Hello,

We run large arable farms and maintain our own machines. We want a battery-electric field tractor without a cab that works a field alone. Our build partner will make about 25 a year. It is a premium machine: uptime matters more than price, but tooling must pay for itself at that number. The partner is a steel fabricator with a machine shop and a small assembly crew.

It has to take our implements as they are: three-point hitch to ISO 730 category 3, drawbar to ISO 6489-3 category 3, power take-off to ISO 500 type 3 at 1,000 rpm, an ISO 11783 socket and a 700 V outlet. The hitch must lift 85 kN at the hooks through the whole lift, at least 650 mm. We need 170 kW at the take-off, a lasting pull of 60 kN at 10 km/h, and 40 km/h on the road. Installed drive power is to be 500 kW.

One charge should last three and a half hours at an average of 250 kW, and a CCS 2 charger should refill it within five hours. Our farm workshops have a 1 t hoist, and the battery must be replaceable with it.

The tractor runs on the tyres we stock: 620/70 R36 behind and 600/60 R30 in front. It must pass a shed door 3.6 m wide and 3.4 m high, stay under 6.5 m long and 18 t, and clear the ground by 300 mm. All wheels must stay down when one front wheel stands 250 mm above the other. It should turn within a 16 m circle.

Nobody sits on it, so a button on the machine and a radio stop must each take the drive away and brake it. With the power gone and 5 t on the hooks it must still stop at 4 m/s². Expect mud, dust, rain and full sun.

Regards,
Farm engineering

# The design

**What the field asks of the machine**

1. **Load cases.** 85 kN at hooks 1.254 m behind the link pivots makes 107 kNm. A pull of 60 kN, with 16 kN more for the rolling resistance of worked soil, needs roughly 64 kNm at the wheels. 250 kW for 3.5 h is 875 kWh. 500 kW at 700 V is 714 A. The drawbar must hold what both axles can pull at their peak: 56/0.90 + 30/0.74 = 103 kN.

**Where 6.5 tonnes of battery go**

2. **Ten packs above the rails.** Packs of 100 kWh weigh 650 kg, so a 1 t hoist lifts one. Nine would do; stacks of two make it ten. Five stacks stand at a pitch of 675 mm, centred at x = 1,640, exactly half the wheelbase. The alternative is low between the wheels, but only 1,640 mm is free there, which is two stacks. Five packs high, they would fill the room that the oil tank, inverters and control cabinet need. The price is a battery centre 2.27 m above the ground.

3. **Plate rails.** Two 15 mm S355 plates, 900 mm apart, are cut to shape: deep between the wheels, arched over the steered tyres, footed on the rear axle. A rolled channel has one depth and can't do this. The front ends are butt-welded on, since the plate is 4 m long.

**Pulling hard and still reaching 40 km/h**

4. **Two ranges on each axle.** A 200 kW motor drives the rear axle and a 100 kW motor the front. In the field range the whole ratios are 8.88 × 4.78 × 4.8 = 204 and 5.76 × 4.78 × 6 = 165. The lasting pull is 45.2/0.90 + 24.6/0.74 = 83 kN at the tyres, of which worked soil takes 16. Field ratios of only twice the road ones would give 70 − 16 = 54 kN and miss the 60, so they are 2.4 times as high. A single ratio that reaches 40 km/h gives 35 kN and fails.

5. **Reduction at the wheel.** The rear final drives are 4.8:1 planetaries. At peak, with the torque shared evenly, each sun shaft carries 28/4.8 = 5.8 kNm, which is 200 MPa in its 53 mm neck. Without that last stage the same neck would see 960 MPa. The self-locking differential can put up to 400 MPa on one side, so the neck must be worked out for its locking value. Suns and planets are case-hardened 16MnCr5; each ring gear is held by twelve M20 screws and eight 25 mm dowels.

6. **Welded housings.** Castings would suit the shapes, but patterns don't pay at 25 a year. Rear case, tubes and front beam are cut from S355 and welded, with their seats ground, honed or bored.

**A front axle that swings and steers under fixed fenders**

7. **Swing.** The beam hangs on a 70 mm pin and swings 8° each way: 2,240 × sin 8° = 312 mm between the wheels. Rubber buffers meet it first, then steel stops. In a full brake stop 54 kN at the ground, 1.05 m below the pin, loads bushes 0.41 m apart with 138 kN each, besides the weight. Two webs therefore join the pin's supports into a box.

8. **Steering.** One 90/63 double-rod cylinder gives 65 kN at 200 bar, or 14 kNm on the 220 mm arms. Turning the wheels at a standstill on dry concrete needs about as much (0.7 × 63 kN × 0.31 m), so there is no margin there. At full lock the inner wheel's lever shrinks to about 150 mm and the force falls short, so the tractor must roll while it steers.

**Lifting 85 kN to the very top**

9. **Cylinders and levers.** With the links level, the lift shaft needs 55 kNm. Two 120 mm cylinders give 209 kN each at 185 bar on 198 mm levers: 83 kNm. At the top the levers shrink to 146 mm, giving 61 kNm against 54. To win margin for friction, two 63/32 cylinders pull directly on the links; at level they add 2 × 43 kN × 0.16 m = 14 kNm to the link moment, but at the top only about 3 kNm. The lower links are 40 mm 42CrMo4 plate, and twelve M24 bolts hold the hitch bracket.

10. **Take-off.** Its own 200 kW motor and 6:1 gearbox give 1.85 kNm at 1,000 rpm, or 194 kW, whatever the ground speed. The oil pump sits ahead of the clutch and so runs with the stub at rest. The stub reaches 320 mm back from the gearbox, in a long bearing neck. At 170 mm the hooks would lie 774 mm behind it, farther than the 675 mm that ISO 730 allows for category 3.

**Stopping with nobody aboard**

11. **Brakes that springs close.** Rear: 2 × 5 kNm × 4.8/0.90 = 53 kN. Front: 1.4 kNm × 4.78 × 6/0.74 = 54 kN. Button and radio each have two channels into the stop board. Either one removes torque, opens the contactors and releases the brake oil.

**Skins that grow in the sun**

12. **Formed ASA covers.** Injection moulds are out at this number. Large covers are vacuum-formed over single-sided tools; flat ones are laser-cut and bent hot. Each shoulder is held at one inner arm and each skirt at its front arm; elsewhere they slide 5 mm each way under shoulder screws; the side panels' steel arms bend with them. The 5 mm are too few: a skirt's rear arm lies 2.67 m from the held one, and ASA outgrows steel by about 0.08 mm per metre and kelvin, so 23 K use them up. Skirts and shoulders need longer slots. The front fenders are 3 mm folded steel, because a formed flange would stand in the tyre's way.

**Making**

- Frame, hitch bracket, axle housings: S355 plate and sections, cut or sawn, welded; the frame's bores for the swing pin and the lift shaft's pin are reamed in line after welding.
- Rims: spun S355 dishes welded in pairs, with a 20 mm disc between the rear ones.
- Gears: turned, hobbed, hardened; ring gears shaped.
- Hitch and steering pins: turned 42CrMo4. Swing pin and lift shaft's pin: sawn chromed shafting.
- Liners, cabinet, valance: S235 sheet, laser-cut and bent.
- Bought: motors with gearboxes, bevel sets, front wheel ends, brakes, cylinders, packs, power electronics, sensors, tyres.
- Leads and hoses: shielded orange cable for 700 V, bent at three diameters or more, with free slack at the swinging axle. Rubber sheets seal the cable ways through bulkhead, upper rail windows and cabinet.

**Assembly and service**

1. Weld and paint the frame.
2. Fit electrics and hydraulics; lower the packs until their pegs engage, bolt them down, then screw on the roof bows.
3. Hang the lift shaft; bolt up the rear axle; pin in the front axle.
4. Fit hitch bracket, links and take-off.
5. Lay cables and hoses; fill and test.
6. Fit covers, then wheels.

Daily access is through the cabinet door and a flap at the tail. Replacing a pack means taking off the roof and its bows; the rear deck's bond must be cut to reach the rear packs.

**Check against the brief**

What is called missed below isn't in the model yet, and holds up its release.

- Lift 85 kN through 650 mm: met by calculation; about 770 mm, tightest at the top. Friction to be tested.
- Pull 60 kN at 10 km/h: met by calculation. Of 83 kN at the tyres worked soil takes about a tenth of the weight, 16 kN, and leaves 67. At 10 km/h the 83 kN take 83 × 2.78/0.95 = 243 kW of the motors' 300. Grip and the gears' life at that pull are to be tested. Road speed: 16.7 × 2.4 = 40 km/h with up to 2 t on the hooks, but only on unsunk tyres; not shown until the motors are cleared for a few per cent more speed.
- Take-off 170 kW: met, 194 kW with the oil pump unloaded; a lift takes up to 30 kW (90 l/min × 200 bar) for a few seconds, which the drive's peak of 2.4 kNm covers. Installed power: met, 500 kW at 700 V.
- Implement interfaces: provided, with the ISO 11783 and 700 V sockets at the tail. The hooks lie 1,704 − 1,080 = 624 mm behind the stub, within the 575 to 675 mm of ISO 730 for category 3. The drawbar pulls out by 610 mm, which puts its eye 500 mm behind the stub, and is long enough to stay in its guide. Its eye then lies 645 mm behind the bridge that bears it, so it is to be tested under a trailer's weight.
- 3.5 h: 1,000/250 = 4.0 h nominal; usable capacity to be tested.
- Charge in 5 h: 1,000/(0.7 × 375) = 3.8 h at full current; to be tested.
- 1 t hoist: met, 650 kg a pack; it must lift the pack over roof posts up to 2.75 m high.
- Size: met, 5.9 m long, 3.22 m wide, 3.04 m high. Mass: met as estimated, 16 t.
- Ground clearance: 362 mm under the hitch bracket and 365 mm under the cabinet door with unloaded tyres. If these sink 50 mm under the tractor, 312 are left, but that is a guess, and an implement presses them lower: not shown. The tyre maker must give the loaded radii; beyond 62 mm, bracket and door must be raised. A door 20 mm lower would keep only 295.
- Uneven ground: met, 312 mm.
- 16 m circle: about 14 m from the steering angles; to be tested.
- Stops: provided, two channels each. Braking with 5 t on the hooks: 107 kN/21 t = 5.1 m/s² without the motors' rotors. Through 204:1 and 165:1 these (48 and 24 kg, 95 mm in radius) act like some 16 t more, which leaves 107/37 = 2.9 m/s²: missed in the field range. The brakes must grow to 4 × 37 = 148 kN; tyre grip to be tested.
- Stocked tyres: fitted; the rims' bead seats must be checked against the tyre maker's drawing before mandrels are cut.
- Working alone: satellite receivers, lidars, cameras and radars are fitted; guidance and stopping for obstacles are to be tested.
- Weather: full sun is missed until skirts and shoulders have their longer slots; mud, dust and rain are to be tested. Price: not costed.

Trade-offs I accept, with the changes they need:

- With the full 8.7 t on the hooks the front axle keeps only 6.4 − 8.7 × 1.704/3.28 = 1.9 t, and 0.3 t if the load's centre lies 0.6 m behind them, so heavy implements need care on slopes. The guard against this is missed: a load-measuring swing pin must let the controller refuse to drive with under 3.2 t, a fifth of the tractor's weight, in front, or beyond a slope limit. That limit, the pin's strength and the way of its lead have to be worked out, and so has a socket for it, since all 24 on the controller are taken. Above (6.4 − 3.2) × 3.28/1.704 = 6.2 t on the hooks, or 4.6 t centred 0.6 m behind them, it therefore needs front weights on a carrier, which are missed too. Their mass and place have to be worked out: under 2 t by the 18 t limit, and to be checked against front tyres and steering with the hooks empty.
- Above 2 t on the hooks the controller keeps to 10 km/h to spare the tyres; the farm must be asked whether that will do on the road. It reckons the load from a pressure sensor in the right lift cylinder, behind the load-holding valve. The full 8.7 t still puts about 11.4 t on each rear tyre, or 12.2 t if centred 0.6 m behind the hooks, over its 11.2 t at that speed, so the tyre maker must be asked. Unless he allows more, the controller must refuse to drive above 11.2 t, reckoned from the lift's pressure and the swing pin's load: missed until that pin measures.
- Rear axle, hitch bracket and rim dishes have nothing to locate them before fastening, so they are welded in fixtures.
- Large sheet edges are dressed by hand.

design.py (build123d, millimetres) builds the pieces and their assembly, and ends with product, the parts list, where each made piece names the folder of its shop programs. Its other words: bodies: what moves as one, the first standing still; joins: how the copies of a body hold; joints: a tree, each at 0 in the pose drawn; stops: copies that meet at the end of a range; loops: pins that close a linkage; couples: gears, screws, belts and cables; rolls: how it runs on the floor; springs: their two ends; cables: drawn only; order: each copy with the way it comes from, and how far; show: about six seconds of the product at work; along: threaded on before the wire is fixed; bends: pressed aside as the other moves; carries: the load of its use; yearly: how many are made in a year; spec: the ratings, loads, sizes and flows of such a product; drives: what moves each axis; tools: tool points with their payload; tolerances: datums, sizes and fits that matter, by piece. Part 1 of 7:

FILE: design.py
"""Cabless battery-electric field tractor. X points forward, Y to the left; the origin is on the ground under the rear axle."""

from functools import cache
from math import acos, atan2, cos, degrees, dist, hypot, pi, radians, sin, tan

from build123d import *


# Axles and wheels. Widths are measured from the centre plane.
WHEELBASE = 3280
REAR_R, FRONT_R = 900, 740
REAR_HUB, FRONT_HUB = 945, 1155  # faces that the wheels are bolted to
REAR_TYRE, FRONT_TYRE = 1020, 1120  # middles of the treads: the rear tyres run in the ruts of the front ones
REAR_SEAT, FRONT_SEAT, SEAT_TAPER = 919.2 / 2, 766.8 / 2, 5  # ISO 4251-3 bead seats of 36 and 30 inch rims, on which a tubeless bead wedges
RIM_HALF, RIM_T, RIM_FLANGE, RIM_WELL, SEAT_W, BEAD_GRIP = 290, 8, 29, 28, 54, 2  # the seat meets the flange in a radius of twice the plate
PILOT_D, WHEEL_PCD, WHEEL_BOLTS = 275, 410, 10
DISC_D, DISC_T = 770, 20  # the plate between the dishes of a rear wheel
VALVE_HOLE, VALVE_AT = 16, 70  # ETRTO hole of 15.7 +0.4 for a TR618A valve, on the wheel's inner side
LUGS, LUG_H, LUG_SWEEP = 18, 55, 21

# Covers: vacuum-formed ASA trays and a roof of hot-bent, bonded ASA sheet, drawn about the tractor's origin. Outlines are (x, z) or (x, y); a third number rounds that corner.
WALL, SIDE_WALL, DRAFT = 6, 5, 1.2
WING_EDGE, DOOR_EDGE, TAIL_EDGE, SHOULDER_EDGE, NOSE_EDGE, SKIRT_EDGE, PANEL_EDGE = 12, 17, 19, 25, 25, 24, 33  # radii over which the hot sheet keeps its wall
COVE, STEP_COVE, SIDE_COVE, TAIL_COVE = 9, 16, 24, 14  # radii of inside corners
GAP, SEAM_GAP, SILL_GAP, BOND = 2, 3, 10, 0.08  # the covers' joints lie in their creases
SUNK_HEAD, GLAND, AIR_HOLE, BUTTON_HOLE = 13.44, 25, 50, 22.5  # ISO 10642 M6 head; holes for leads, cooling air and the stop button
FLOAT_HEAD, FLOAT_SHANK, FLOAT_HOLE = (28, 2.5), 8, 18
BODY_HALF, NOSE_HALF, SKIRT_HALF, RAIL_HALF, BROW_HALF = 1250, 1150, 1310, 1080, 1030
DECK_HALF, TROUGH_HALF, PANEL_HALF, FLAP_HALF = 906, 888, 725, 425
SIDE_OPEN, SKIRT_OPEN, REAR_OPEN = 1100, 1020, -800  # where the trays' flanges end
ROOF_X, ROOF_Z = -788, 2683
TROUGH_DEEP, PANEL_X, GROOVE_X, GROOVE_R = 60, 838, 2960, 70
RIM_STRIP, RIM_END = (20, 20), GROOVE_X - GROOVE_R - 20  # thickness of the roof's rims, and how far they reach under the deck's face
DECK_JOINT = [(790, TROUGH_HALF - 1), (790, 770), (880, 680)]  # it crosses each groove, and runs in under the raised panel's corner
FLOOR_Z, SILL_HIGH, SILL_LOW, SKIRT_BEVEL = 1870, 1965, 1912, 32
SEAM = [(-905, 2398), (3170, 2533), (4042, 2311)]
SILL = [(-615, SILL_HIGH), (540, SILL_HIGH), (655, SILL_LOW), (3110, SILL_LOW)]
TAIL_FOOT, TAIL_CREASE, CREST, CREST_R = (-964, FLOOR_Z), (-894, 2495), (3270, 2871), 1500
NOSE_FOOT, NOSE_TOP = (3868, 1619), (4116, 2606)
CREASE = [(-894, -BODY_HALF, 2485), (3140, -BODY_HALF, 2660), (4066, -NOSE_HALF, 2412)]
PLAN = [(-1100, 0), (-1100, -BODY_HALF), (3200, -BODY_HALF, 1200), (4499, -1100), (4529, 0)]
TONGUE_FOOT, TONGUE_X, TONGUE_R, TONGUE_HALF, TONGUE_DRAFT = (-885, 2236), -850, 130, 880, 22
FLAP_DOWN, FLAP_AHEAD, FLAP_T, FLAP_GAP = 40, 45, 20, 4
GRIP, GRIP_HALF, GRIP_LEAN, GRIP_DEEP, GRIP_R = (-70, 22), 220, 36, 14, 5  # the scoop in the flap: its floor leans back, and runs out at the rear
HATCH_HALF, HATCH_PAST, HINGE_HALF, HINGE_LEAF, HINGE_D, HINGE_KNUCKLES = 380, 7, 380, 25, 8, 9  # the service opening under the flap, and its hinge
FLAP_SEAL_W, FLAP_SEAL_T = 10, 6  # soft foam, which the shut flap squeezes by a third
DECK_PAD = (60, 1500, 4)  # rubber between the bows and the rear deck, which gives as the deck grows in the sun
TAIL_STAY, TAIL_STAY_V = 20, 110
RECESS, RECESS_DEEP = [(-755, 2015, 35), (2876, 1977, 140), (3027, 2478, 45), (-742, 2356, 35)], 20
VENT, VENT_DEEP = [(2520, 2020, 22), (2846, 2018, 100), (2972, 2436, 22), (2590, 2424, 22)], 42
TRIM, TRIM_T = [(-590, 2184, 5), (470, 2200, 30), (535, 2264, 30), (2548, 2286, 5), (2559, 2349, 5), (-582, 2312, 45)], 3
REAR_ARCH = [(-940, 1425), (-585, 1856, 60), (565, 1856, 90), (1196, 1058)]
SKIRT_END = (2205, 1058)
FENDER_TOE, VALANCE_FOOT, FENDER_PROUD = (-978, 1462), (-892, 1560), 85
CABINET_X, CABINET_W, CABINET_Z, CABINET_H = 1700, 770, 365, 1230
BEZEL_W, BEZEL_PROUD, DOOR_R, DOOR_DEEP, DOOR_BEVEL = 62, 45, 40, 60, 42
DOOR_HOLLOWS = [  # from the middle of the door's lower edge: corners, radius and depth
    ((-282, 875, 282, 1115, 25), 40), ((-245, 722, 245, 794, 30), 22), ((-245, 616, 245, 688, 30), 22),
    ((-235, 118, -40, 370, 35), 18), ((40, 118, 235, 370, 35), 18)]
FENDER_T, FENDER_R = 3, 6  # the front fenders are folded steel, since a formed flange would stand in the tyre's way
FLARE = [(2990, -1415), (3520, -1610), (3975, -1610)]  # their outer face from above: crease, shoulder and tip
ARCH_KNEE, ARCH_Z, WING_LIP = (2560, 1545), 1595, 55
WING_IN, WING_BEND, WING_ROLL, FENDER_FLANGE, FENDER_SCREW_Z = 1020, 1170, 19, 110, (1250, 1700)
WING_CAP, WING_CAP_HIGH = [(-45, -100, 30), (-55, -190, 30), (570, -440, 30), (690, -440, 30), (760, -90, 30)], (30, 40, 75)
NOSE, NOSE_DEEP = [(1095, 10, 30), (1095, 705, 30), (900, 705, 14), (900, 1006, 30)], 38  # across and up the nose's face
GRILLE, GRILLE_DEEP = [(735, 395, 50), (735, 935, 50)], 25  # it faces the radiators' cores
MESH_T, MESH_HOLE, MESH_PITCH = 2, 16, 23
PLATE_X, ANTENNA_PLATE, ANTENNA_PITCH = (1120, 1775, 2430), (300, 320, 10), 220
RECEIVER_X, RECEIVER_SCREWS, CLUSTER_X, DOME = (245, 3290), [(0, -50), (0, 50)], 3066, (3187, 865)
LIGHT_BAR, STOP_BUTTON = (0, 1002), (-196, 758)
DOOR_HINGE, HINGE_V, HINGE_PIN, HINGE_REACH, STRAP_U, STRAP_T = (355, 10), (460, 836), 10, 40, (220, 280), 15  # the hinges lie inside the door's front edge
DOOR_SCREWS, DOOR_LOCK, LOCK_GRIP, CAM_L, CAM_T = [(u, v) for u in STRAP_U for v in HINGE_V], (-250, 500), 34, 45, 4
VALANCE_T, VALANCE_HALF, LAMP_Y, LAMP_W = 4, 1015, 1025, 425
SOCKET_BOX = (-1026, 302, 1635, 1842)  # rear face, half width, bottom, top
POWER_SOCKET, BUS_SOCKET, CAMERA_FOOT, RADAR_Y = (-30, 1728), (-177, 1706), (215, 1775), -365

# Frame
RAIL_IN, RAIL_T, RAIL_TOP, RAIL_ENDS = 450, 15, 1940, (-620, WHEELBASE + 212)
RAIL_OUT, RAIL_MID = RAIL_IN + RAIL_T, RAIL_IN + RAIL_T / 2
RAIL_ARCH, HORN_Z = 1380, 1250  # the steered tyres pass under them
RAIL_WINDOWS = [(1360, 1400, 1980, 1800), (1400, 680, 2000, 1120)]  # between the wheel houses
BULKHEAD_WINDOW, SEAL_T, SEAL_LAP = (-360, 1380, 360, 1760), 6, 20
BEARER, BEARER_X = (150, 20), (-730, 3860)
BED_Z = RAIL_TOP + BEARER[1]
PORTAL_X, ARM_X = (-560, 150, 790, 2110, 2990), (-560, 790, 2110, 2990)
PADDED_X = PORTAL_X[:2]
BEAM, POST, BOW, RISER = (80, 80, 4), (80, 40, 6), (80, 40, 6), (80, 60, 6)  # hollow sections; walls of 6 are tapped M6
BEAM_Z, POST_IN, RISER_HALF = RAIL_TOP - BEAM[1], 835, 670
POST_OUT = POST_IN + POST[1]
ARM, ARM_HOLES, SHORT_HOLE, ARM_SHIFT, WELD_GAP = (12, 20), (195, 255), 105, 22, 0.2  # the arms stand on edge, and give as the long covers grow in the sun
BELLY, SHELF, NOSE_DECK, TRAY_T = (950, 2230, 530), (250, 2700, 1260), (3400, 3942), 10  # from, to, top
SIDE_SHELF = (1110, 2130, 1010)  # from, to, outer edge; behind the left skirt
STAY_X, STAY_HOLE, STAY_ROOT = (1260, 2125), 605, (330, 160)  # tapered stays from the rails to the skirts' lower edges
LINER_T, LINER_Y, WING_PLATE_T, WING_SCREWS = 4, (815, 1015), 6, [(u, -1055) for u in range(60, 800, 160)]
WING_SPAR_X, HEADLAMP, HEADLAMP_SCREWS = 660, (850, -300), [(0, -60), (0, 60)]
NOSE_POST_Y, NOSE_SCREW_V = 790, (440, 900)
DUCT_T, DUCT_HALF, DUCT_FROM, POST_CAP_T = 3, 763, 3808, 15
CABINET_IN, CABINET_OUT, CABINET_T, CABINET_SIDE_T, CABINET_TOP, SOCKET_T = 870, 1325, 8, 6, 1560, 6

# Battery: ten packs of 100 kWh in five stacks between the axles, where they balance a lifted implement
PACK, PACK_X, PACK_RODS = (660, 1640, 305), [290 + 675 * k for k in range(5)], (270, 500)
PACK_PEG, PACK_EYES = (30, 15), (270, 700)  # two pegs find the bearers or the pack below; four threads take a crane's eye bolts

# Rear axle, about its middle: differential, wet brakes and 4.8:1 planetary final drives
CASE, CASE_IN, CASE_T, LID_T = 265, 215, 25, 15
CASE_OUT = CASE_IN + CASE_T
SKIM = 0.4  # taken off a plate's joint face once it is welded
MODULE, SUN_Z, PLANET_Z, RING_Z, PLANETS, BACKLASH = 5, 20, 28, 76, 3, 0.25
FINAL_RATIO, BEVEL_RATIO, HUB_RATIO, REAR_STAGE, FRONT_STAGE, PTO_STAGES = 1 + RING_Z / SUN_Z, 43 / 9, 6, 8.88, 5.76, (4, 1.5)  # the stages in their field range; the road range has 3.7 and 2.4
PLANET_PCD, PLANET_AT, PLANET_W, PLANET_BORE, PLANET_PIN, PLANET_SEAT, CARRIER_T = MODULE * (SUN_Z + PLANET_Z), 248, 55, 58, 50, 45, 40
RING_D, RING_W, RING_PCD, RING_SCREWS, DOWEL_D = 500, 105, 440, 12, 25
RING_AT, RING_SCREW, TUBE_FLANGE_T, RING_SCREW_WAY = CASE_OUT - SKIM, (20, 170), 40 - SKIM, 33
SUN_SPLINE, SHAFT_SPLINE, SPLINE_PLAY = (2.5, 24), (4, 23), 0.2  # module, teeth
SUN_AT, SUN_SPLINE_L, SUN_L, SUN_NECK, SUN_COVE, PIN_COVE = 60, 135, 243, 53, 4, 0.5
SUN_RUN_OUT = SUN_SPLINE_L + SUN_COVE + 1  # the spline is hobbed on through its cove
TUBE_AT, TUBE, HOUSING_AT, HOUSING_L, HOUSING_D = RING_AT + RING_W + TUBE_FLANGE_T, (280, 25), 610, 290, 270
HOUSING_SPIGOT = (TUBE[0] - 2 * TUBE[1] - 0.5, 10)
AXLE_BEARING, AXLE_BEARING_AT, AXLE_SEAL, LOCKNUT = (140, 210, 45), (670, 840), (170, 210, 15), (130, 165, 21)  # 32028 X, cassette seal, KM 26
STUB_AT, STUB_SPIGOT, FLANGE_D, CAP_T, CAP_SPIGOT = 640, 166, 480, 40, (104, 30)
STUB_END, FLANGE_T, WELD_ROOT = 930, 40, 3  # the stub ends inside its flange, bevelled at 45 degrees for a weld right through
PAD_Z, PAD, PAD_BOLTS = 145, (300, 67), [(x, y) for x in (-260, -190, 190, 260) for y in (-44, 44)]
SADDLE_KNEE, SADDLE_TOE = -10, -165  # the saddles reach round under the tube, and take the hitch's moment to the frame
FOOT_WAIST = (135, 47)  # half length and half width, where the rail's foot passes the heads of the ring gear's screws
CARRIER_WINDOW, CARRIER_BOLTS, MOTOR_FACE, MOTOR_PCD = (142, 150), (168, 168), 400, 400
BRAKE_D, BRAKE_W, BRAKE_PCD, BRAKE_SCREWS, BRAKE_SUNK = 280, 75, 245, 8, 14
BRAKE_PILOT, CARRIER_DOWEL, OIL_PORT, OIL_LEVEL = 110, 12, (40, 352), -60  # oil ports: diameter and circle; the oil's level in both axles
TAPER, TIGHT = 14, 0.04  # slope of the bearings' raceways; interference of their rings
END_PLAY, SPACER, OIL_WAY = 0.3, (110, 4.5), 7
DRAIN, FILLER, GASKET_T, LID_Z = (0, 130), (-180, 0), 4, CASE + 3.2  # the lid squeezes its gasket by a fifth

# Front axle, about its middle
SWING, SWING_Z, SWING_PIN, BUSH_D, BUSH_COLLAR = 8, 310, 70, 85, 5  # the tyres clear frame and fenders at full swing and full lock together
BOX_FRONT, BOX_HALF, BOX_HIGH, BOX_T = 180, 200, 210, 20
BEAM_ARM, BEAM_END, KINGPIN_Y = (160, 200, 12), 770, 890
EAR_T, EAR_R, EAR_L, LUG_T, KINGPIN_BEARING, KINGPIN_PCD = 50, 62, 270, 40, (50, 90, 32), 84  # 33210
KINGPIN_SCREWS, KINGPIN_FLANGE, SHIM_T, PIN_PLAY, LEVEL_PLUG_X = 6, (108, 12), 0.5, 0.1, -170  # the shims are chosen to preload the bearings
KNUCKLE_AT, KNUCKLE, KNUCKLE_T, SPINDLE_PILOT = 65, (150, 192), 30, 190
SPINDLE_BOLTS = [(side * u, v) for u, v in ((100, -72), (123, 0), (100, 72)) for side in (-1, 1)]
SPINDLE_DOWELS, SPINDLE_DOWEL = [(0, -123), (0, 123)], (20, 55)  # they take the hub's torque off the screws
DOWEL_SLOT = (24, 20.1)  # they are tight in the knuckle, and stand in radial slots of the spindle, which its pilot centres
GUSSET, SHAFT_SEAL, NIPPLE_D, SWING_SENSOR_AT = (180, 40), (70, 85, 8), 10, 110
STEER_ARM, RACK_X, RACK_HALF, RACK_BOLTS, RACK_TRAVEL = (220, 110), 240, 460, (150, 85), 150  # 46 degrees of lock on the inner wheel, 36 on the outer
BUFFER, TRACK_ROD_D, KINGPIN_D, EAR_RELIEF = (80, 40), 40, 58, (78, 35)
SWING_WEB = (50, 105, 400)  # inner face, and bottom and top over the pin: two webs make a box of the swing supports
END_PLATE_LAND, SHAFT_WAY = 6, 80  # room for the weld beside an arm's end plate, and its hole for the drive shaft
SWING_STOP = (80, 60, 30)  # half length, half width, height: the beam meets this steel when the buffer has given a quarter

# Hitch: ISO 730 category 3
HOOK, HOOK_Y, HOOK_BALL, LINK_T = (-1704, 572), 505, 64, 40  # 965 between the implement's shoulders
HOOK_LOAD = 85000  # newtons on both hooks, through the whole lift
LINK_PIVOT, LINK_Y, LINK_BEARING_D, PIN_END = (-450, 590), 314, 50, 32
SWIVEL_H, SWIVEL_L, JAW_L = 90, 70, 170  # a cross joint, which keeps the cranked link from rolling over under its load
HOOK_SEAT, HOOK_CORE_T, CATCH_T, CATCH_PIVOT, CATCH_PIN, CATCH_SWING = HOOK_BALL + 0.6, 10, 8, (74, 98), 12, 18
CATCH_SEAT, CATCH_SPRING = (68, 68), (9.5, 1, 25, 33)  # outside, wire, fitted and free length
HOOK_THROAT = 54  # where the ball's seat ends in each cheek
HOOK_FIXTURE = (-20, -66)  # a hole that holds each cheek on the mill
ROD_FOOT, ROD_HEAD, ROD_Y = (-1370, 562), (-830, 1500), 385
CRANK_X, CRANK_Z, CRANK_H, CRANK_T = (-1420, -1570), 563, 130, 32
LIFT_SHAFT, LIFT_PIN, LIFT_TUBE, LEVER_R, LIFT_RANGE = (-350, 1520), 70, (114.3, 15), 200, (-37, 38)
RAM_FOOT, BOSS_D = (-400, 770), 120  # wide bosses spread a lift cylinder's thrust into cheek and guide
TOP_PIVOT, TOP_LINK_L, TOP_BODY, TOP_RANGE = (-860, 1590), 705, (90, 372), (0, 87.6)  # it hangs stowed on the mast plates, screwed right in; it screws out to 960
TOP_HOLES, TOP_PAD = [(-860, 1065), (-860, 1005)], (110, 970, 1100)  # its working holes, where full lift tips an implement 14 or 17 degrees forward; half width, bottom and top of their bracket
TOP_BALL, TOP_FORK, TOP_NUT_L = (32, 51), 52, 60  # upper hitch point: bore and width of the ball
ROD_THREAD, ROD_PITCH, ROD_BORE, ROD_ENGAGED, TOP_RELIEF, ROD_HEXAGON = 36, 3, 120, 80, 38, (41, 20)
BALL_END, FORK = (37, 45, 80), 46  # bore, width of the ball, middle to the welded face; gap of a fork
HITCH_FRONT, HITCH_TOP, GUIDE_IN, GUIDE_T, SWAY = -CASE - CASE_T, 1190, 388, 20, 7.2
HITCH_BOLTS = [(y, z) for y in (-165, 165) for z in range(-200, 201, 80)]
ROD_BODY, ROD_SLEEVE, ROD_SLEEVE_AT, CLEVIS_T, CLEVIS_PIN = (70, 420), (65, 280), 180, 15, 28
PTO_BOLTS = [(-625, 840), (-625, 1125), (-715, 1125)]
PTO_Z, PTO_END, PTO_WALL, PTO_CASE, PTO_DROP = 660, -1080, -760, 170, 330  # ISO 500 type 3 stub, between the ladder's rails
STUB_GROOVE = (50, 37.25, 8.4)  # ISO 500-3, for the yoke's lock: from the end, diameter and radius
STUB_L, SHIELD = 95, (184, 154, 20)  # ISO 500-1 master shield, 360 by 150 inside: half width, height over the axis, reach past the stub's end
ASSIST_FOOT, ASSIST_HEAD, ASSIST_Y = (155, 110), (-875, 1135), 288  # the slanting cylinders pull the links up: the foot along and above a link, the head on the cheek
ASSIST_IN, ANCHOR_D, PIN_WAY = 18, 50, 60  # the foot stands inboard of its link, so that the pull doesn't sway it
ANCHOR_END = 23  # the anchor pin ends just past its nut, so that a swayed lift rod passes it
ASSIST_BARREL, ASSIST_BORE, ASSIST_ROD, ASSIST_EYE = (76, 55, 385), 63, 32, (62, 16)  # across flats, from and to; diameter and width of the eyes
ASSIST_FORK, ASSIST_LUG_T, SMALL_BALL = 36, 12, 45
ANCHOR_GRIP = 22  # the head's ball is narrow, so that it pulls close to the anchor pin's shoulder
GUIDE_NOTCH = (-697, 640)  # room for the head of the foot's pin, when a lowered link sways out
ACCUMULATOR_AT, ACCUMULATOR_FEET = [(960, 800), (960, 980)], [(70, -75), (250, -75)]  # on the left rail
LADDER_X, LADDER_Z, LADDER_BAR, RUNG_Z = (-900, -790), (640, 1020), (40, 35), (712, 925, 1000)  # the rear faces of its two rails
HOLDER_T, HOLDER_SCREWS = 20, [(110, -85), (110, 85)]  # the rubber jaws that hold the stowed top link
DRAWBAR, DRAWBAR_X, DRAWBAR_EYE, DRAWBAR_LOCK = (100, 50), (-1030, 350), -970, -860
DRAWBAR_REACH = 500  # ISO 6489-3 category 3: pulled out to its second hole, its eye lies so far behind the take-off's stub
DRAWBAR_NIP, DRAWBAR_HEAD_WAY = 2, 52  # its pin's shank is so much short, and the nut clamps the bar under its plate; the head passes through the bridge
SWAY_BLOCK, DRAWBAR_Z, BRIDGE_Z, GRIP_AT, EYE_AT = (-900, 490), 490, 397, 380, 215
DRAWBAR_UNDER = DRAWBAR_Z - LINK_T - DRAWBAR[1]
BLOCK, BLOCK_SCREWS, BLOCK_RAISED, BLOCK_SUNK = (80, 200), (80, 170), 60, (26, 17)


# Sketch and feature helpers

ADD, CUT, KEEP = Mode.ADD, Mode.SUBTRACT, Mode.INTERSECT
FAR = 6000
ON_FLOOR = (Align.CENTER, Align.CENTER, Align.MIN)
CENTRE = [(0, 0)]
SIDE, END, TOP = Plane.XZ, Plane.YZ, Plane.XY  # normals: to the right, forward, up
CLEAR = {3: 3.4, 4: 4.5, 5: 5.5, 6: 6.6, 8: 9, 10: 11, 12: 13.5, 16: 17.5, 20: 22, 24: 26}


def outline(points, inset=0):
    """A closed outline, drawn in by inset all round. A third number rounds that corner."""
    corners = [Vector(*p[:2]) for p in points]
    hand = 1 if sum(a.cross(b).Z for a, b in zip(corners, corners[1:] + corners[:1])) > 0 else -1
    spots, radii = [], []
    for before, here, after, given in zip(corners[-1:] + corners, corners, corners[1:] + corners[:1], points):
        a, b = (here - before).normalized(), (after - here).normalized()
        spots.append(here + Vector(0, 0, hand).cross(a + b) * (inset / (1 + a.dot(b))))
        radii.append(given[2] - inset * (1 if a.cross(b).Z * hand > 0 else -1) if len(given) > 2 else 0)
    with BuildSketch(mode=Mode.PRIVATE) as sketch:
        Polygon(*spots[::hand], align=None)
        for spot, radius in zip(spots, radii):
            if radius > 0:
                fillet(sketch.vertices().sort_by_distance(spot)[0], radius)
    return sketch.sketch


def prism(plane, points, start, end, mode=ADD, inset=0):
    """Extrudes an outline along the plane's normal, from start to end."""
    return extrude(plane.offset(start) * outline(points, inset), end - start, dir=plane.z_dir, mode=mode)


def drafted(plane, points, start, end, true_at, angle, mode=ADD, inset=0):
    """The same with walls that lean in along the normal; the outline has its own size at true_at."""
    lean, walls = radians(angle), []
    low, high = ((plane.offset(at) * outline(points, inset / cos(lean) + (at - true_at) * tan(lean))).face() for at in (start, end))
    for a, b in zip(low.edges(), high.edges(), strict=True):
        if a.geom_type == GeomType.LINE:
            walls.append(Face(Wire.make_polygon([a @ 0, a @ 1, b @ 1, b @ 0])))
        else:
            walls.append(Face.revolve(Edge.make_line(a @ 0, b @ 0), degrees(a.length / a.radius), Axis(a.arc_center, (a @ 0 - a.arc_center).cross(a % 0))))
    return add(Solid(Shell([low, high, *walls])), mode=mode)


def rect(u0, v0, u1, v1, radius=0):
    return [(u, v, radius) if radius else (u, v) for u, v in ((u0, v0), (u1, v0), (u1, v1), (u0, v1))]


def both_sides(half):
    """An outline from its half, mirrored in the first coordinate."""
    return [*half, *((-u, *rest) for u, *rest in reversed(half) if u)]


def turned(profile, mode=ADD, plane=Plane.XY):
    """Revolves an (r, z) outline about the plane's normal."""
    return revolve(plane.location * Plane.XZ.location * outline(profile), Axis(plane.origin, plane.z_dir), mode=mode)


def rounds(spots, d, start, end, mode=ADD, plane=Plane.XY):
    """Cylinders at the spots of a plane, from start to end along its normal."""
    with Locations(plane.offset(start)), Locations(*spots):
        Cylinder(d / 2, end - start, align=ON_FLOOR, mode=mode)


def holes(spots, d, start=-FAR, end=FAR, plane=Plane.XY):
    rounds(spots, d, start, end, CUT, plane)


def ring_of(count, pcd, first=0):
    return [(pcd / 2 * cos(radians(first + 360 * k / count)), pcd / 2 * sin(radians(first + 360 * k / count))) for k in range(count)]


def grid(us, vs):
    return [(u, v) for u in us for v in vs]


def corners_of(u, v):
    return grid((-u, u), (-v, v))


def on_line(a, b, x=None, z=None):
    """The point of the line a to b at that x or z."""
    t = (x - a[0]) / (b[0] - a[0]) if z is None else (z - a[1]) / (b[1] - a[1])
    return (a[0] + t * (b[0] - a[0]), a[1] + t * (b[1] - a[1]))


def slope(a, b):
    return degrees(atan2(b[1] - a[1], b[0] - a[0]))


def mirrored(part):
    with BuildPart() as other:
        mirror(part, Plane.XZ)
    return other.part


def sunk_holes(places):
    """Countersunk holes through a cover's wall, for ISO 10642 screws."""
    head, shank = SUNK_HEAD / 2, CLEAR[6] / 2
    for place in places:
        turned([(0, 1), (head, 1), (head, 0), (shank, shank - head), (shank, -WALL - 1), (0, -WALL - 1)], CUT, Plane(place))


def wall_holes(places, d):
    for place in places:
        holes(CENTRE, d, -WALL - 1, 1, Plane(place))


def floating(places, *held):
    """The holes of a long cover, as (places, diameter): close ones where it is held, and wide ones."""
    return [([places[k] for k in held], CLEAR[FLOAT_SHANK]), ([place for k, place in enumerate(places) if k not in held], FLOAT_HOLE)]


def lever(eyes, thickness):
    """A plate drawn round its eyes (x, y, radius), which are listed anticlockwise."""
    with BuildSketch(mode=Mode.PRIVATE) as sketch:
        flanks = []
        for (x0, y0, r0), (x1, y1, r1) in zip(eyes, eyes[1:] + eyes[:1]):
            out = atan2(y1 - y0, x1 - x0) - acos((r0 - r1) / dist((x0, y0), (x1, y1)))
            flanks += [(x0 + r0 * cos(out), y0 + r0 * sin(out)), (x1 + r1 * cos(out), y1 + r1 * sin(out))]
            with Locations((x0, y0)):
                Circle(r0)
        Polygon(*flanks, align=None)
    extrude(sketch.sketch, thickness)


def hollow_bar(section, start, end):
    """A rectangular hollow section along Z."""
    w, h, wall = section
    prism(TOP, rect(-w / 2, -h / 2, w / 2, h / 2, 1.5 * wall), start, end)
    prism(TOP, rect(-w / 2, -h / 2, w / 2, h / 2, 1.5 * wall), start, end, CUT, wall)


def hexagon(across, start, end, mode=ADD):
    prism(TOP, ring_of(6, across / cos(pi / 6)), start, end, mode)


def folded(line, thickness, radius):
    """The section of a bent sheet that lies to the left of a line."""
    spots = [Vector(*p) for p in line]
    ways = [(b - a).normalized() for a, b in zip(spots, spots[1:])]
    near, far = [], []
    for spot, a, b in zip(spots, ways[:1] + ways, ways + ways[-1:]):
        turn = a.cross(b).Z
        radii = (0, 0) if abs(turn) < 1e-9 else (radius + thickness, radius) if turn > 0 else (radius, radius + thickness)
        across = spot + Vector(0, 0, 1).cross(a + b) * (thickness / (1 + a.dot(b)))
        near.append((spot.X, spot.Y, radii[0]))
        far.append((across.X, across.Y, radii[1]))
    return near + far[::-1]


def teeth(module, count, backlash=0.0, addendum=1.0, dedendum=1.25, hobbed=False):
    """The outline of a 20 degree involute gear or spline, with a tooth on +X. Hobbed teeth have the root fillet that the hob leaves."""
    pitch = module * count / 2
    base, tip, root = pitch * cos(radians(20)), pitch + addendum * module, pitch - dedendum * module
    nose = 0.2 * module  # radius on the hob's teeth
    deep = dedendum * module - nose

    def cut_by_nose(share):
        lean = radians(70 * share)
        return pitch - deep - nose * cos(lean), deep * tan(lean) + nose * sin(lean), deep * tan(lean)

    low = hypot(*cut_by_nose(1)[:2]) if hobbed else max(base, root)

    def flank(r, middle, side):
        roll = acos(min(base / r, 1))
        angle = middle + side * ((pi * module / 2 - backlash) / (2 * pitch) + tan(radians(20)) - radians(20) - tan(roll) + roll)
        return (r * cos(angle), r * sin(angle))

    def foot(share, middle, side):
        if not hobbed:
            return flank(root, middle, side)
        out, aside, rolled = cut_by_nose(share)
        rolled += (pi * module / 2 - backlash) / 2 + deep * tan(radians(20)) + nose / cos(radians(20))
        r, angle = hypot(out, aside), middle + side * (rolled / pitch - atan2(aside, out))
        return (r * cos(angle), r * sin(angle))

    edges, step = [], 2 * pi / count
    for middle in (k * step for k in range(count)):
        for side in (-1, 1):
            edges.append(Edge.make_three_point_arc(*(flank(r, middle, side) for r in (low, 0.55 * low + 0.45 * tip, tip))))
            if hobbed:
                edges.append(Edge.make_spline([*(foot(share, middle, side) for share in (0, 0.25, 0.5, 0.7, 0.85, 0.94)), flank(low, middle, side)]))
            elif root < low:
                edges.append(Edge.make_line(flank(root, middle, side), flank(low, middle, side)))
        edges.append(Edge.make_three_point_arc(flank(tip, middle, -1), flank(tip, middle, 0), flank(tip, middle, 1)))
        edges.append(Edge.make_three_point_arc(foot(0, middle, 1), flank(root, middle + step / 2, 0), foot(0, middle + step, -1)))
    return Face(Wire(edges))


def spline_bore(spline):
    return teeth(*spline, -SPLINE_PLAY, 1.2, 0.75)


def spline_minor(spline):
    return spline[0] * (spline[1] - 1.5)


def toothed(face, start, end, mode=ADD):
    extrude(Pos(0, 0, start) * face, end - start, dir=(0, 0, 1), mode=mode)


def sleeve(bore, d, start, end, edge=1):
    """The (r, z) outline of a ring with chamfered edges."""
    a, b = bore / 2, d / 2
    return [(a, start + edge), (a + edge, start), (b - edge, start), (b, start + edge), (b, end - edge), (b - edge, end), (a + edge, end), (a, end - edge)]


FLIP, HALF_TURN = Rot(180, 0, 0), Rot(0, 0, 180)
SIDES = (-1, 1)  # right, left


def spots_on(place, spots, z=0):
    return [place * Pos(u, v, z) for u, v in spots]


def each(places, *inner):
    """Every inner place in every one of the places."""
    return [place * spot for place in places for spot in inner]


def frame_at(origin, x_dir, z_dir):
    return Plane(origin, x_dir=x_dir, z_dir=z_dir).location


def upright(spot, y, toward=None):
    """A frame on the side view at (x, z), its Z to the right and its X toward another spot."""
    return Pos(spot[0], y, spot[1]) * SIDE.location * Rot(0, 0, slope(spot, toward) if toward else 0)


def flanks(inner, thickness, spot=(0, 0), toward=None):
    """Places for a right and a left plate, whose inner faces are that far from the centre plane."""
    return [upright(spot, y, toward) for y in (-inner, inner + thickness)]


def across(x, z=0):
    return Pos(x, 0, z) * END.location


# Covers. A skin function gives a cover's solid shape, drawn in by inset and running on past the edge where it is trimmed.

ROOF = Plane(Pos(ROOF_X, 0, ROOF_Z) * Rot(0, -slope((ROOF_X, ROOF_Z), CREST), 0) * Pos(-ROOF_X, 0, 0))
WING_TOP = Plane(Pos(SILL[-1][0], 0, SILL_LOW - SILL_GAP - FENDER_T) * Rot(0, -slope(SILL[-1], NOSE_FOOT), 0))  # the face that the wings are screwed to
WING_SLOPES = [WING_TOP.location * Pos(0, side * WING_BEND) * Rot(-side * WING_ROLL, 0, 0) for side in SIDES]
NOSE_FACE = frame_at((NOSE_FOOT[0], 0, NOSE_FOOT[1]), (0, 1, 0), (NOSE_TOP[1] - NOSE_FOOT[1], 0, NOSE_FOOT[0] - NOSE_TOP[0]))
DOOR = upright((CABINET_X, CABINET_Z), -CABINET_OUT)
DECK_LINE = [(p.X, p.Z) for p in (ROOF.from_local_coords((x, 0, -TROUGH_DEEP)) for x in (0, 1000))]
TONGUE_KNEE = on_line(*DECK_LINE, x=TONGUE_X)
DOWN_TONGUE, UP_DECK = ((Vector(*spot) - Vector(*TONGUE_KNEE)).normalized() for spot in (TONGUE_FOOT, DECK_LINE[1]))
FLAP_REACH = TONGUE_R / tan(radians(DOWN_TONGUE.get_angle(UP_DECK) / 2))
FLAP_AXIS = Vector(*TONGUE_KNEE) + UP_DECK * FLAP_REACH + UP_DECK.cross(Vector(0, 0, TONGUE_R))
FLAP = Pos(FLAP_AXIS.X, 0, FLAP_AXIS.Y)
FLAP_HINGE = FLAP * Rot(0, -slope(*DECK_LINE), 0) * Pos(FLAP_AHEAD + HINGE_D / 2 + 1, 0, TONGUE_R + HINGE_D / 2)
FLAP_OPEN = round(degrees(atan2(HINGE_D / 2 + 1, FLAP_T) + acos(-HINGE_D / 2 / hypot(HINGE_D / 2 + 1, FLAP_T))), 1)  # where its heel meets the deck
TONGUE_LEAN = 90 - slope(TONGUE_FOOT, TONGUE_KNEE)
GRIP_LINE = [tuple(Vector(u, TONGUE_R + FLAP_GAP + FLAP_T - GRIP_DEEP + GRIP_R).rotate(Axis.Z, GRIP_LEAN))[:2] for u in GRIP]  # the middles of its coves, with the tongue upright
TONGUE = Plane((TONGUE_FOOT[0], 0, TONGUE_FOOT[1]), x_dir=(0, -1, 0), z_dir=(DOWN_TONGUE.Y, 0, -DOWN_TONGUE.X))
OVER = 52  # how far a skin runs past its trimmed edge


def knee_line(above, down, ahead):
    """About the flap's axis: a line that far above the tongue and the deck, which runs down and ahead past their rounded edge."""
    knee = (Vector(*TONGUE_KNEE) - FLAP_AXIS) * (1 + above / TONGUE_R)
    reach = FLAP_REACH * (1 + above / TONGUE_R)
    return [tuple(knee + leg)[:2] for leg in (DOWN_TONGUE * (reach + down), Vector(), UP_DECK * (reach + ahead))]


FLAP_LINE, FLAP_SEAL_LINE = knee_line(FLAP_GAP, FLAP_DOWN, FLAP_AHEAD), knee_line(0, HATCH_PAST + FLAP_SEAL_W, HATCH_PAST + FLAP_SEAL_W)
REAR_DECK_LINE = knee_line(-WALL, dist(TONGUE_KNEE, TONGUE_FOOT) - FLAP_REACH, DECK_JOINT[2][0] - ROOF.to_local_coords(FLAP.position).X)
ROOF_FALL = radians(slope((ROOF_X, ROOF_Z), CREST) - slope(CREST, NOSE_TOP))
ROOF_KNEE = ROOF_X + dist((ROOF_X, ROOF_Z), CREST)
BONNET_LINE = [(PANEL_X, -WALL), *((ROOF_KNEE - WALL * tan(ROOF_FALL / 2) + run * cos(ROOF_FALL), -WALL - run * sin(ROOF_FALL)) for run in (0, dist(CREST, NOSE_TOP) - GAP))]
PANEL_LINE = [(RIM_END, TROUGH_HALF), (GROOVE_X, TROUGH_HALF), (GROOVE_X, PANEL_HALF), (PANEL_X, PANEL_HALF), (PANEL_X, 0)]


@cache
def face_of(skin, depth):
    """The solid under a cover's outer (depth 0) or inner face, its edges rounded."""
    return skin(EDGES[skin]).solid().offset_3d([], EDGES[skin] - depth, kind=Kind.ARC)


def pocket(plane, points, floor, mouth, true_at, angle, outset, cove):
    """Cuts a drafted hollow with a cove round its floor."""
    tool = drafted(plane, points, floor, mouth + cove, true_at, -angle, Mode.PRIVATE, -outset).solid()
    add(tool.fillet(cove + outset, tool.faces().sort_by(Axis(plane.origin, plane.z_dir))[0].edges()), mode=CUT)


def hollowed(skin, wall):
    add(face_of(skin, 0), mode=Mode.REPLACE)
    add(face_of(skin, wall), mode=CUT)


def tray(skin, *trims, wall=WALL):
    """The formed wall of a skin, kept on the upper side of each trimming plane."""
    try:
        hollowed(skin, wall)
    except ValueError:  # on rare runs two rounded faces won't cut; they are then rounded afresh
        face_of.cache_clear()
        hollowed(skin, wall)
    for plane in trims:
        split(bisect_by=plane, keep=Keep.TOP)


def facet(a, b, c, inset):
    normal = (Vector(b) - Vector(a)).cross(Vector(c) - Vector(a))
    return Plane(a, z_dir=normal if normal.Z > 0 else -normal).offset(-inset)


def shoulder_skin(inset):
    seam = [(x, z + SEAM_GAP, *r) for x, z, *r in (SEAM[0], (*SEAM[1], 60), SEAM[2])]
    with BuildPart() as skin:
        prism(SIDE, rect(-1200, 2100, 4400, 3100), 0, 2000)
        split(bisect_by=facet(CREASE[0], CREASE[1], (ROOF_X, -RAIL_HALF, ROOF_Z), inset), keep=Keep.BOTTOM)
        split(bisect_by=facet(CREASE[1], CREASE[2], (NOSE_TOP[0], -BROW_HALF, NOSE_TOP[1]), inset), keep=Keep.BOTTOM)
        fillet(skin.edges().sort_by_distance(CREASE[1])[0], CREST_R - inset)
        drafted(SIDE, [*seam, NOSE_TOP, (*CREST, CREST_R), (ROOF_X, ROOF_Z), TAIL_CREASE], DECK_HALF - OVER, 1400, DECK_HALF, DRAFT, KEEP, inset)
        prism(TOP, PLAN, 0, FAR, KEEP, inset)
    return skin.part


def side_skin(inset):
    """Its rear edge is the body's corner, and lies inside the tail panel's sheet."""
    lap, low = WALL + 2 * GAP, FLOOR_Z + WALL + 4 * GAP
    edge = [(TAIL_FOOT[0] + lap + GAP, low), (REAR_OPEN + 2 * lap, low, 60), *((*spot, 40) for spot in SILL), NOSE_FOOT, SEAM[2], (*SEAM[1], 60), on_line(*SEAM[:2], x=SEAM[0][0] + lap)]
    with BuildPart() as skin:
        drafted(SIDE, edge, SIDE_OPEN - OVER, 1400, BODY_HALF, DRAFT, inset=inset)
        prism(TOP, PLAN, 0, FAR, KEEP, inset)
        pocket(SIDE, RECESS, BODY_HALF - RECESS_DEEP - inset, BODY_HALF, BODY_HALF - RECESS_DEEP, 25, inset, SIDE_COVE)
        pocket(SIDE, VENT, BODY_HALF - VENT_DEEP - inset, BODY_HALF, BODY_HALF - VENT_DEEP, 15, inset, STEP_COVE)
    return skin.part


def tail_skin(inset):
    """The recess takes the deck's tongue."""
    wide, room = BODY_HALF + OVER, COVE + 1
    with BuildPart() as skin:
        drafted(END, rect(-wide, FLOOR_Z, wide, SEAM[0][1] + OVER), -1000, REAR_OPEN + OVER, REAR_OPEN, -DRAFT, inset=inset)
        split(bisect_by=facet((TAIL_FOOT[0], 0, FLOOR_Z), (TAIL_FOOT[0], 1, FLOOR_Z), (SEAM[0][0], 0, SEAM[0][1]), inset), keep=Keep.BOTTOM)
        pocket(TONGUE, rect(-TONGUE_HALF - room, -room, TONGUE_HALF + room, 600, 20), -WALL - inset, 2 * OVER, -WALL, TONGUE_DRAFT, inset, TAIL_COVE)
    return skin.part


def skirt_shape(inset, cabinet):
    sill = [(x, z - SILL_GAP, *r) for x, z, *r in (TAIL_FOOT, (REAR_OPEN + 3 * GAP, FLOOR_Z, 24), (*SILL[0], 30), SILL[1], (*SILL[2], 30), (SKIRT_END[0], SILL_LOW))]
    ledge = [(-1400, -200), (-1400, sill[3][1]), sill[3], (*sill[4][:2], 60), (3400, sill[4][1]), (3400, -200)]
    quarter = [*((on_line(FENDER_TOE, VALANCE_FOOT, z=z)[0] + COVE, z) for z in (1300, 2100)), (-1500, 2100), (-1500, 1300)]
    door = rect(CABINET_X - CABINET_W / 2, 0, CABINET_X + CABINET_W / 2, CABINET_Z + CABINET_H, DOOR_R)
    with BuildPart() as skin:
        drafted(SIDE, ledge, BODY_HALF - SKIRT_BEVEL, SKIRT_HALF - inset, SKIRT_HALF - SKIRT_BEVEL, 50, inset=inset)
        prism(SIDE, ledge, SKIRT_OPEN - OVER, BODY_HALF - SKIRT_BEVEL, inset=-SILL_GAP)
        pocket(SIDE, quarter, SKIRT_HALF - FENDER_PROUD - inset, 1400, BODY_HALF, DRAFT, inset, STEP_COVE)
        if cabinet:
            drafted(SIDE, door, BODY_HALF, SKIRT_HALF + BEZEL_PROUD - inset, SKIRT_HALF, 5, inset=inset - BEZEL_W)
            fillet(skin.edges(Select.NEW).sort_by_distance((0, 0, 0)), SIDE_COVE + inset)
            drafted(SIDE, door, SKIRT_OPEN - OVER, 1400, SKIRT_OPEN, -DRAFT, CUT, -inset - GAP)
        drafted(SIDE, [*REAR_ARCH, SKIRT_END, *sill[::-1], (*VALANCE_FOOT, 30), FENDER_TOE], SKIRT_OPEN - OVER, 1400, BODY_HALF, DRAFT, KEEP, inset)
    return skin.part


def right_skirt_skin(inset):
    return skirt_shape(inset, True)


def plain_skirt_skin(inset):
    return skirt_shape(inset, False)


def wing_cap_skin(inset):
    with BuildPart() as skin:
        drafted(TOP, WING_CAP, -OVER, 170, 0, 3, inset=inset)
        split(bisect_by=facet(*((*WING_CAP[k][:2], high) for k, high in zip((1, 3, 4), WING_CAP_HIGH)), inset), keep=Keep.BOTTOM)
    return skin.part


def nose_skin(inset):
    with BuildPart() as skin:
        drafted(TOP, both_sides(NOSE), -NOSE_DEEP - OVER, -inset, -NOSE_DEEP, 3, inset=inset)
        pocket(TOP, both_sides(GRILLE), -GRILLE_DEEP - inset, 0, -GRILLE_DEEP, 15, inset, COVE)
    return skin.part


def door_skin(inset):
    edge = rect(-CABINET_W / 2, 0, CABINET_W / 2, CABINET_H, DOOR_R)
    with BuildPart() as skin:
        drafted(TOP, edge, -OVER, DOOR_DEEP - inset, 0, 3, inset=inset)
        drafted(TOP, [p[:2] for p in edge], -OVER, DOOR_DEEP, DOOR_DEEP - DOOR_BEVEL, 60, KEEP, inset)
        for hollow, deep in DOOR_HOLLOWS:
            pocket(TOP, rect(*hollow), DOOR_DEEP - deep - inset, DOOR_DEEP, DOOR_DEEP, 10, inset, COVE)
    return skin.part


EDGES = {shoulder_skin: SHOULDER_EDGE, side_skin: PANEL_EDGE, nose_skin: NOSE_EDGE, tail_skin: TAIL_EDGE, door_skin: DOOR_EDGE,
         right_skirt_skin: SKIRT_EDGE, plain_skirt_skin: SKIRT_EDGE, wing_cap_skin: WING_EDGE}


def on_roof(x, y=0, sunk=False):
    """A frame on the roof's outer face, x along the roof; past the crest it follows the bonnet."""
    bend = ROOF_KNEE - CREST_R * tan(ROOF_FALL / 2)
    turn = min(max(x - bend, 0) / CREST_R, ROOF_FALL)
    return ROOF.location * Pos(bend, y, -CREST_R) * Rot(0, degrees(turn), 0) * Pos(x - bend - turn * CREST_R, 0, CREST_R - TROUGH_DEEP * sunk)


ARM_LEAN = 3 * WALL * sin(radians(DRAFT))  # room at an arm's root, since it leans with its flange


def arm_place(side, x, edge, true_at, top, inside=False, wall=POST_OUT):
    """Root of an arm that carries a tray's top or bottom flange. Z is the screw's axis, from the face that its head lies on."""
    up, root = 1 if top else -1, wall + (0 if inside else ARM_LEAN)
    z = on_line(*edge, x=x)[1] + up * (true_at - root) * tan(radians(DRAFT))
    place = Pos(x, side * root, z) * Rot(0, -slope(*edge), 0) * frame_at((0, 0, 0), (0, side, 0), (0, 0, up)) * Rot(0, DRAFT, 0)
    return place * Pos(0, 0, -SIDE_WALL) * FLIP if inside else place


def sill_at(x, drop=0):
    return [(u, z - drop) for u, z in (SILL[:2] if x < SILL[1][0] else SILL[2:])]


def side_arms(side):
    return [*(arm_place(side, x - ARM_SHIFT, SEAM[:2], BODY_HALF, True) for x in ARM_X), *(arm_place(side, x - ARM_SHIFT, sill_at(x), BODY_HALF, False) for x in ARM_X)]


def skirt_arms(side):
    return [arm_place(side, x + ARM_SHIFT, sill_at(x, SILL_GAP), BODY_HALF, True) for x in ARM_X if x < SKIRT_END[0]]


def skirt_stays(side):
    return [arm_place(side, x, (REAR_ARCH[-1], SKIRT_END), BODY_HALF, False, wall=RAIL_OUT) for x in STAY_X]


def skirt_screws(side):
    return [*each(skirt_arms(side), NEAR_HOLE), *each(skirt_stays(side), Pos(STAY_HOLE, 0, 0))]


def shoulder_arms(side):
    return [arm_place(side, x + ARM_SHIFT, [(u, z + SEAM_GAP) for u, z in SEAM[:2]], DECK_HALF, False, True) for x in ARM_X]


def tail_arms():
    root = PORTAL_X[0] - POST[0] / 2 - ARM_LEAN
    low = FLOOR_Z - (root - REAR_OPEN) * tan(radians(DRAFT))
    return [frame_at((root, side * (POST_IN + POST[1] / 2), low), (-1, 0, 0), (0, 0, -1)) * Rot(0, DRAFT, 0) for side in SIDES]


SHOULDER_HOLE, NEAR_HOLE, FAR_HOLE = (Pos(u, 0, 0) for u in (SHORT_HOLE, *ARM_HOLES))
BOW_Y, RISER_Y, JOINT_SHIFT, BROW_X = (-805, 805), (-600, 600), 28, 4060  # where the roof is screwed down
TAIL_SCREWS = [TONGUE.location * Pos(-side * (POST_IN + POST[1] / 2), TAIL_STAY_V, -WALL) * Rot(0, 0, 90) for side in SIDES]  # behind the tongue
BONNET_SCREWS = [on_roof(x + JOINT_SHIFT, y, True) for x in PORTAL_X[2:4] for y in BOW_Y]

BROW_SCREWS = [on_roof(BROW_X - JOINT_SHIFT, y) for y in RISER_Y]
SKIRT_HOLES = {side: floating(skirt_screws(side), 2) for side in SIDES}
SHOULDER_HOLES = {side: floating(each(shoulder_arms(side), SHOULDER_HOLE * Pos(0, 0, -SIDE_WALL) * FLIP), 1) for side in SIDES}
ANTENNAS = [on_roof(x + end * ANTENNA_PITCH / 2) for x in PLATE_X for end in (-1, 1)]
RECEIVERS = [on_roof(RECEIVER_X[0], 0, True) * HALF_TURN, on_roof(RECEIVER_X[1])]
DOMES = [on_roof(DOME[0], side * DOME[1]) for side in SIDES]
STUDS = [*ANTENNAS, on_roof(CLUSTER_X), *DOMES]
AERIAL_HOLES = [(spots_on(RECEIVERS[1], RECEIVER_SCREWS), CLEAR[6]), (RECEIVERS[1:], GLAND), (STUDS, CLEAR[12])]
VENT_HOLES = [(2595 + 64 * k + 14 * row, 2066 + 63 * row) for row in range(6) for k in range(4)]  # behind the mesh
GRILLE_HOLES = grid(range(-682, 683, 62), range(448, 883, 62))
NOSE_SENSORS = [(0, 220), (-600, 220), (600, 220)]  # lidar, then two stereo cameras with radar
SENSOR_SCREWS = [(-40, 0), (40, 0)]


MIDDLES = {  # the long covers have their own origins here; those of the left ones are mirrored
    "shoulder": Vector(1600, -1000, 2600), "side panel": Vector(1600, -1200, 2150), "skirt": Vector(600, -1100, 1500),
}


def about_middle(cover, shape):
    with BuildPart() as part, Locations(-MIDDLES[cover]):
        add(shape)
    return part.part


def middle_of(cover, side=-1):
    x, y, z = MIDDLES[cover]
    return Pos(x, -side * y, z)


def make_right_shoulder():
    with BuildPart() as part:
        tray(shoulder_skin, SIDE.offset(DECK_HALF + GAP), wall=SIDE_WALL)
        for places, d in SHOULDER_HOLES[-1]:
            wall_holes(places, d)
    return about_middle("shoulder", part.part)


def make_left_shoulder():
    return mirrored(make_right_shoulder())


def hatch():
    foot, knee, head = knee_line(2 * WALL, HATCH_PAST, HATCH_PAST)
    prism(SIDE, [tuple(DOWN_TONGUE * HATCH_PAST)[:2], foot, knee, head, tuple(UP_DECK * HATCH_PAST)[:2]], -HATCH_HALF, HATCH_HALF, CUT)


def make_rear_deck():
    """The sunken deck, about the flap's axis. It turns down at the rear, and ends in the tail panel's recess."""
    half, here = TROUGH_HALF - 1, [FLAP.inverse()]
    with BuildPart() as part:
        prism(SIDE, folded(REAR_DECK_LINE, WALL, TONGUE_R - WALL), -half, half)
        for side in SIDES:
            belt = SEAM[0][1] + SEAM_GAP - TONGUE_FOOT[1]
            prism(Plane(here[0] * TONGUE.location), [(side * u, v) for u, v in ((TONGUE_HALF - 10, -1), (TONGUE_HALF, 9), (TONGUE_HALF, belt), (DECK_HALF, belt), (DECK_HALF, -1))], -2 * WALL, WALL, CUT)
            prism(Plane(here[0] * ROOF.location), [(x, side * y) for x, y in ((DECK_JOINT[0][0], DECK_HALF), *DECK_JOINT[1:], (GROOVE_X, DECK_HALF))], -2 * TROUGH_DEEP, 0, CUT)
        hatch()
        wall_holes(each(here, *spots_on(RECEIVERS[0], RECEIVER_SCREWS)), CLEAR[6])
        wall_holes(each(here, RECEIVERS[0]), GLAND)
    return part.part


def make_deck_rim():
    """The wall beside the sunken deck and the groove. It is bonded to the shoulder's open side."""
    thick, under = RIM_STRIP
    belt, end = SEAM[0][1] + SEAM_GAP, RIM_END - GAP
    foot, knee, _ = (tuple(FLAP_AXIS + Vector(*spot))[:2] for spot in knee_line(-under, 0, 0))
    low, high = ((spot.X, spot.Z) for spot in (ROOF.from_local_coords((end, 0, z)) for z in (-TROUGH_DEEP - under, 0)))
    with BuildPart() as part:
        prism(TOP, [on_line(foot, knee, z=belt), (*knee, TONGUE_R - under), low, high, (ROOF_X, ROOF_Z, SHOULDER_EDGE), (*TAIL_CREASE, SHOULDER_EDGE), (SEAM[0][0], belt)], 0, thick)
    return part.part


def bonnet_blank():
    """In the roof's own frame: the raised panel, the crest and the slope to the nose are one sheet."""
    rim, outer, inner, corner, _ = PANEL_LINE
    groove = [(0, FAR), (RIM_END, FAR), rim, (*outer, GROOVE_R), (*inner, GROOVE_R), (*corner, GROOVE_R + WALL)]
    with BuildPart() as part:
        prism(SIDE, folded(BONNET_LINE, WALL, CREST_R - WALL), -DECK_HALF, DECK_HALF)
        prism(TOP, [*groove, *((x, -y, *r) for x, y, *r in groove[::-1])], -TROUGH_DEEP, 1, CUT)
    return part.part


def make_bonnet():
    with BuildPart() as part:
        add(bonnet_blank())
        for places, d in ((BROW_SCREWS, FLOAT_HOLE), *AERIAL_HOLES):
            wall_holes(each([ROOF.location.inverse()], *places), d)
    return part.part


def make_panel_wall():
    """Half of the raised panel's edge, from the groove's round end to the middle of the step."""
    high = TROUGH_DEEP - WALL
    with BuildPart() as part:
        prism(TOP, folded(PANEL_LINE, WALL, GROOVE_R), -high / 2, high / 2)
    return part.part


def make_groove_floor():
    """It is held at its front screw, and slides under the rear one."""
    (_, outer), _, (_, inner) = DECK_JOINT
    with BuildPart() as part:
        prism(TOP, [*((x + GAP, y) for x, y in DECK_JOINT), (GROOVE_X + WALL, inner), (GROOVE_X + WALL, outer)], -WALL / 2, WALL / 2)
        for x, d in zip(PORTAL_X[2:4], (FLOAT_HOLE, CLEAR[FLOAT_SHANK])):
            holes([(x + JOINT_SHIFT, BOW_Y[1])], d)
    return part.part


def make_right_side_panel():
    with BuildPart() as part:
        tray(side_skin, SIDE.offset(SIDE_OPEN), wall=SIDE_WALL)
        sunk_holes(each(side_arms(-1), FAR_HOLE))
        holes(VENT_HOLES, AIR_HOLE, BODY_HALF - 2 * VENT_DEEP, BODY_HALF, SIDE)
    return about_middle("side panel", part.part)


def make_left_side_panel():
    return mirrored(make_right_side_panel())


def make_tail_panel():
    half = BODY_HALF - PANEL_EDGE + WALL
    with BuildPart() as part:
        tray(tail_skin, -END.offset(REAR_OPEN), -TOP.offset(SEAM[0][1]), SIDE.offset(-half), -SIDE.offset(half))
        sunk_holes([*each(tail_arms(), FAR_HOLE), *TAIL_SCREWS])
    return part.part


def make_tail_ledge():
    """Closes the tail panel's top edge under a shoulder, between the recess and the side panel's flange."""
    with BuildPart() as part:
        prism(TOP, rect(0, TONGUE_HALF + OVER, 2 * OVER, SIDE_OPEN - GAP), -WALL / 2, WALL / 2)
    return part.part


def skirt(skin):
    with BuildPart() as part:
        tray(skin, SIDE.offset(SKIRT_OPEN), wall=SIDE_WALL)
        for places, d in SKIRT_HOLES[-1]:
            wall_holes(places, d)
        wall_holes(fender_screws(-1), CLEAR[6])
    return about_middle("skirt", part.part)


def make_right_skirt():
    return skirt(right_skirt_skin)


def make_left_skirt():
    return mirrored(skirt(plain_skirt_skin))


def fender_screws(side):
    """On the skirt's front flange."""
    return [Pos(SKIRT_END[0], side * BODY_HALF, z) * Rot(0, 0, side * DRAFT) * END.location for z in FENDER_SCREW_Z]
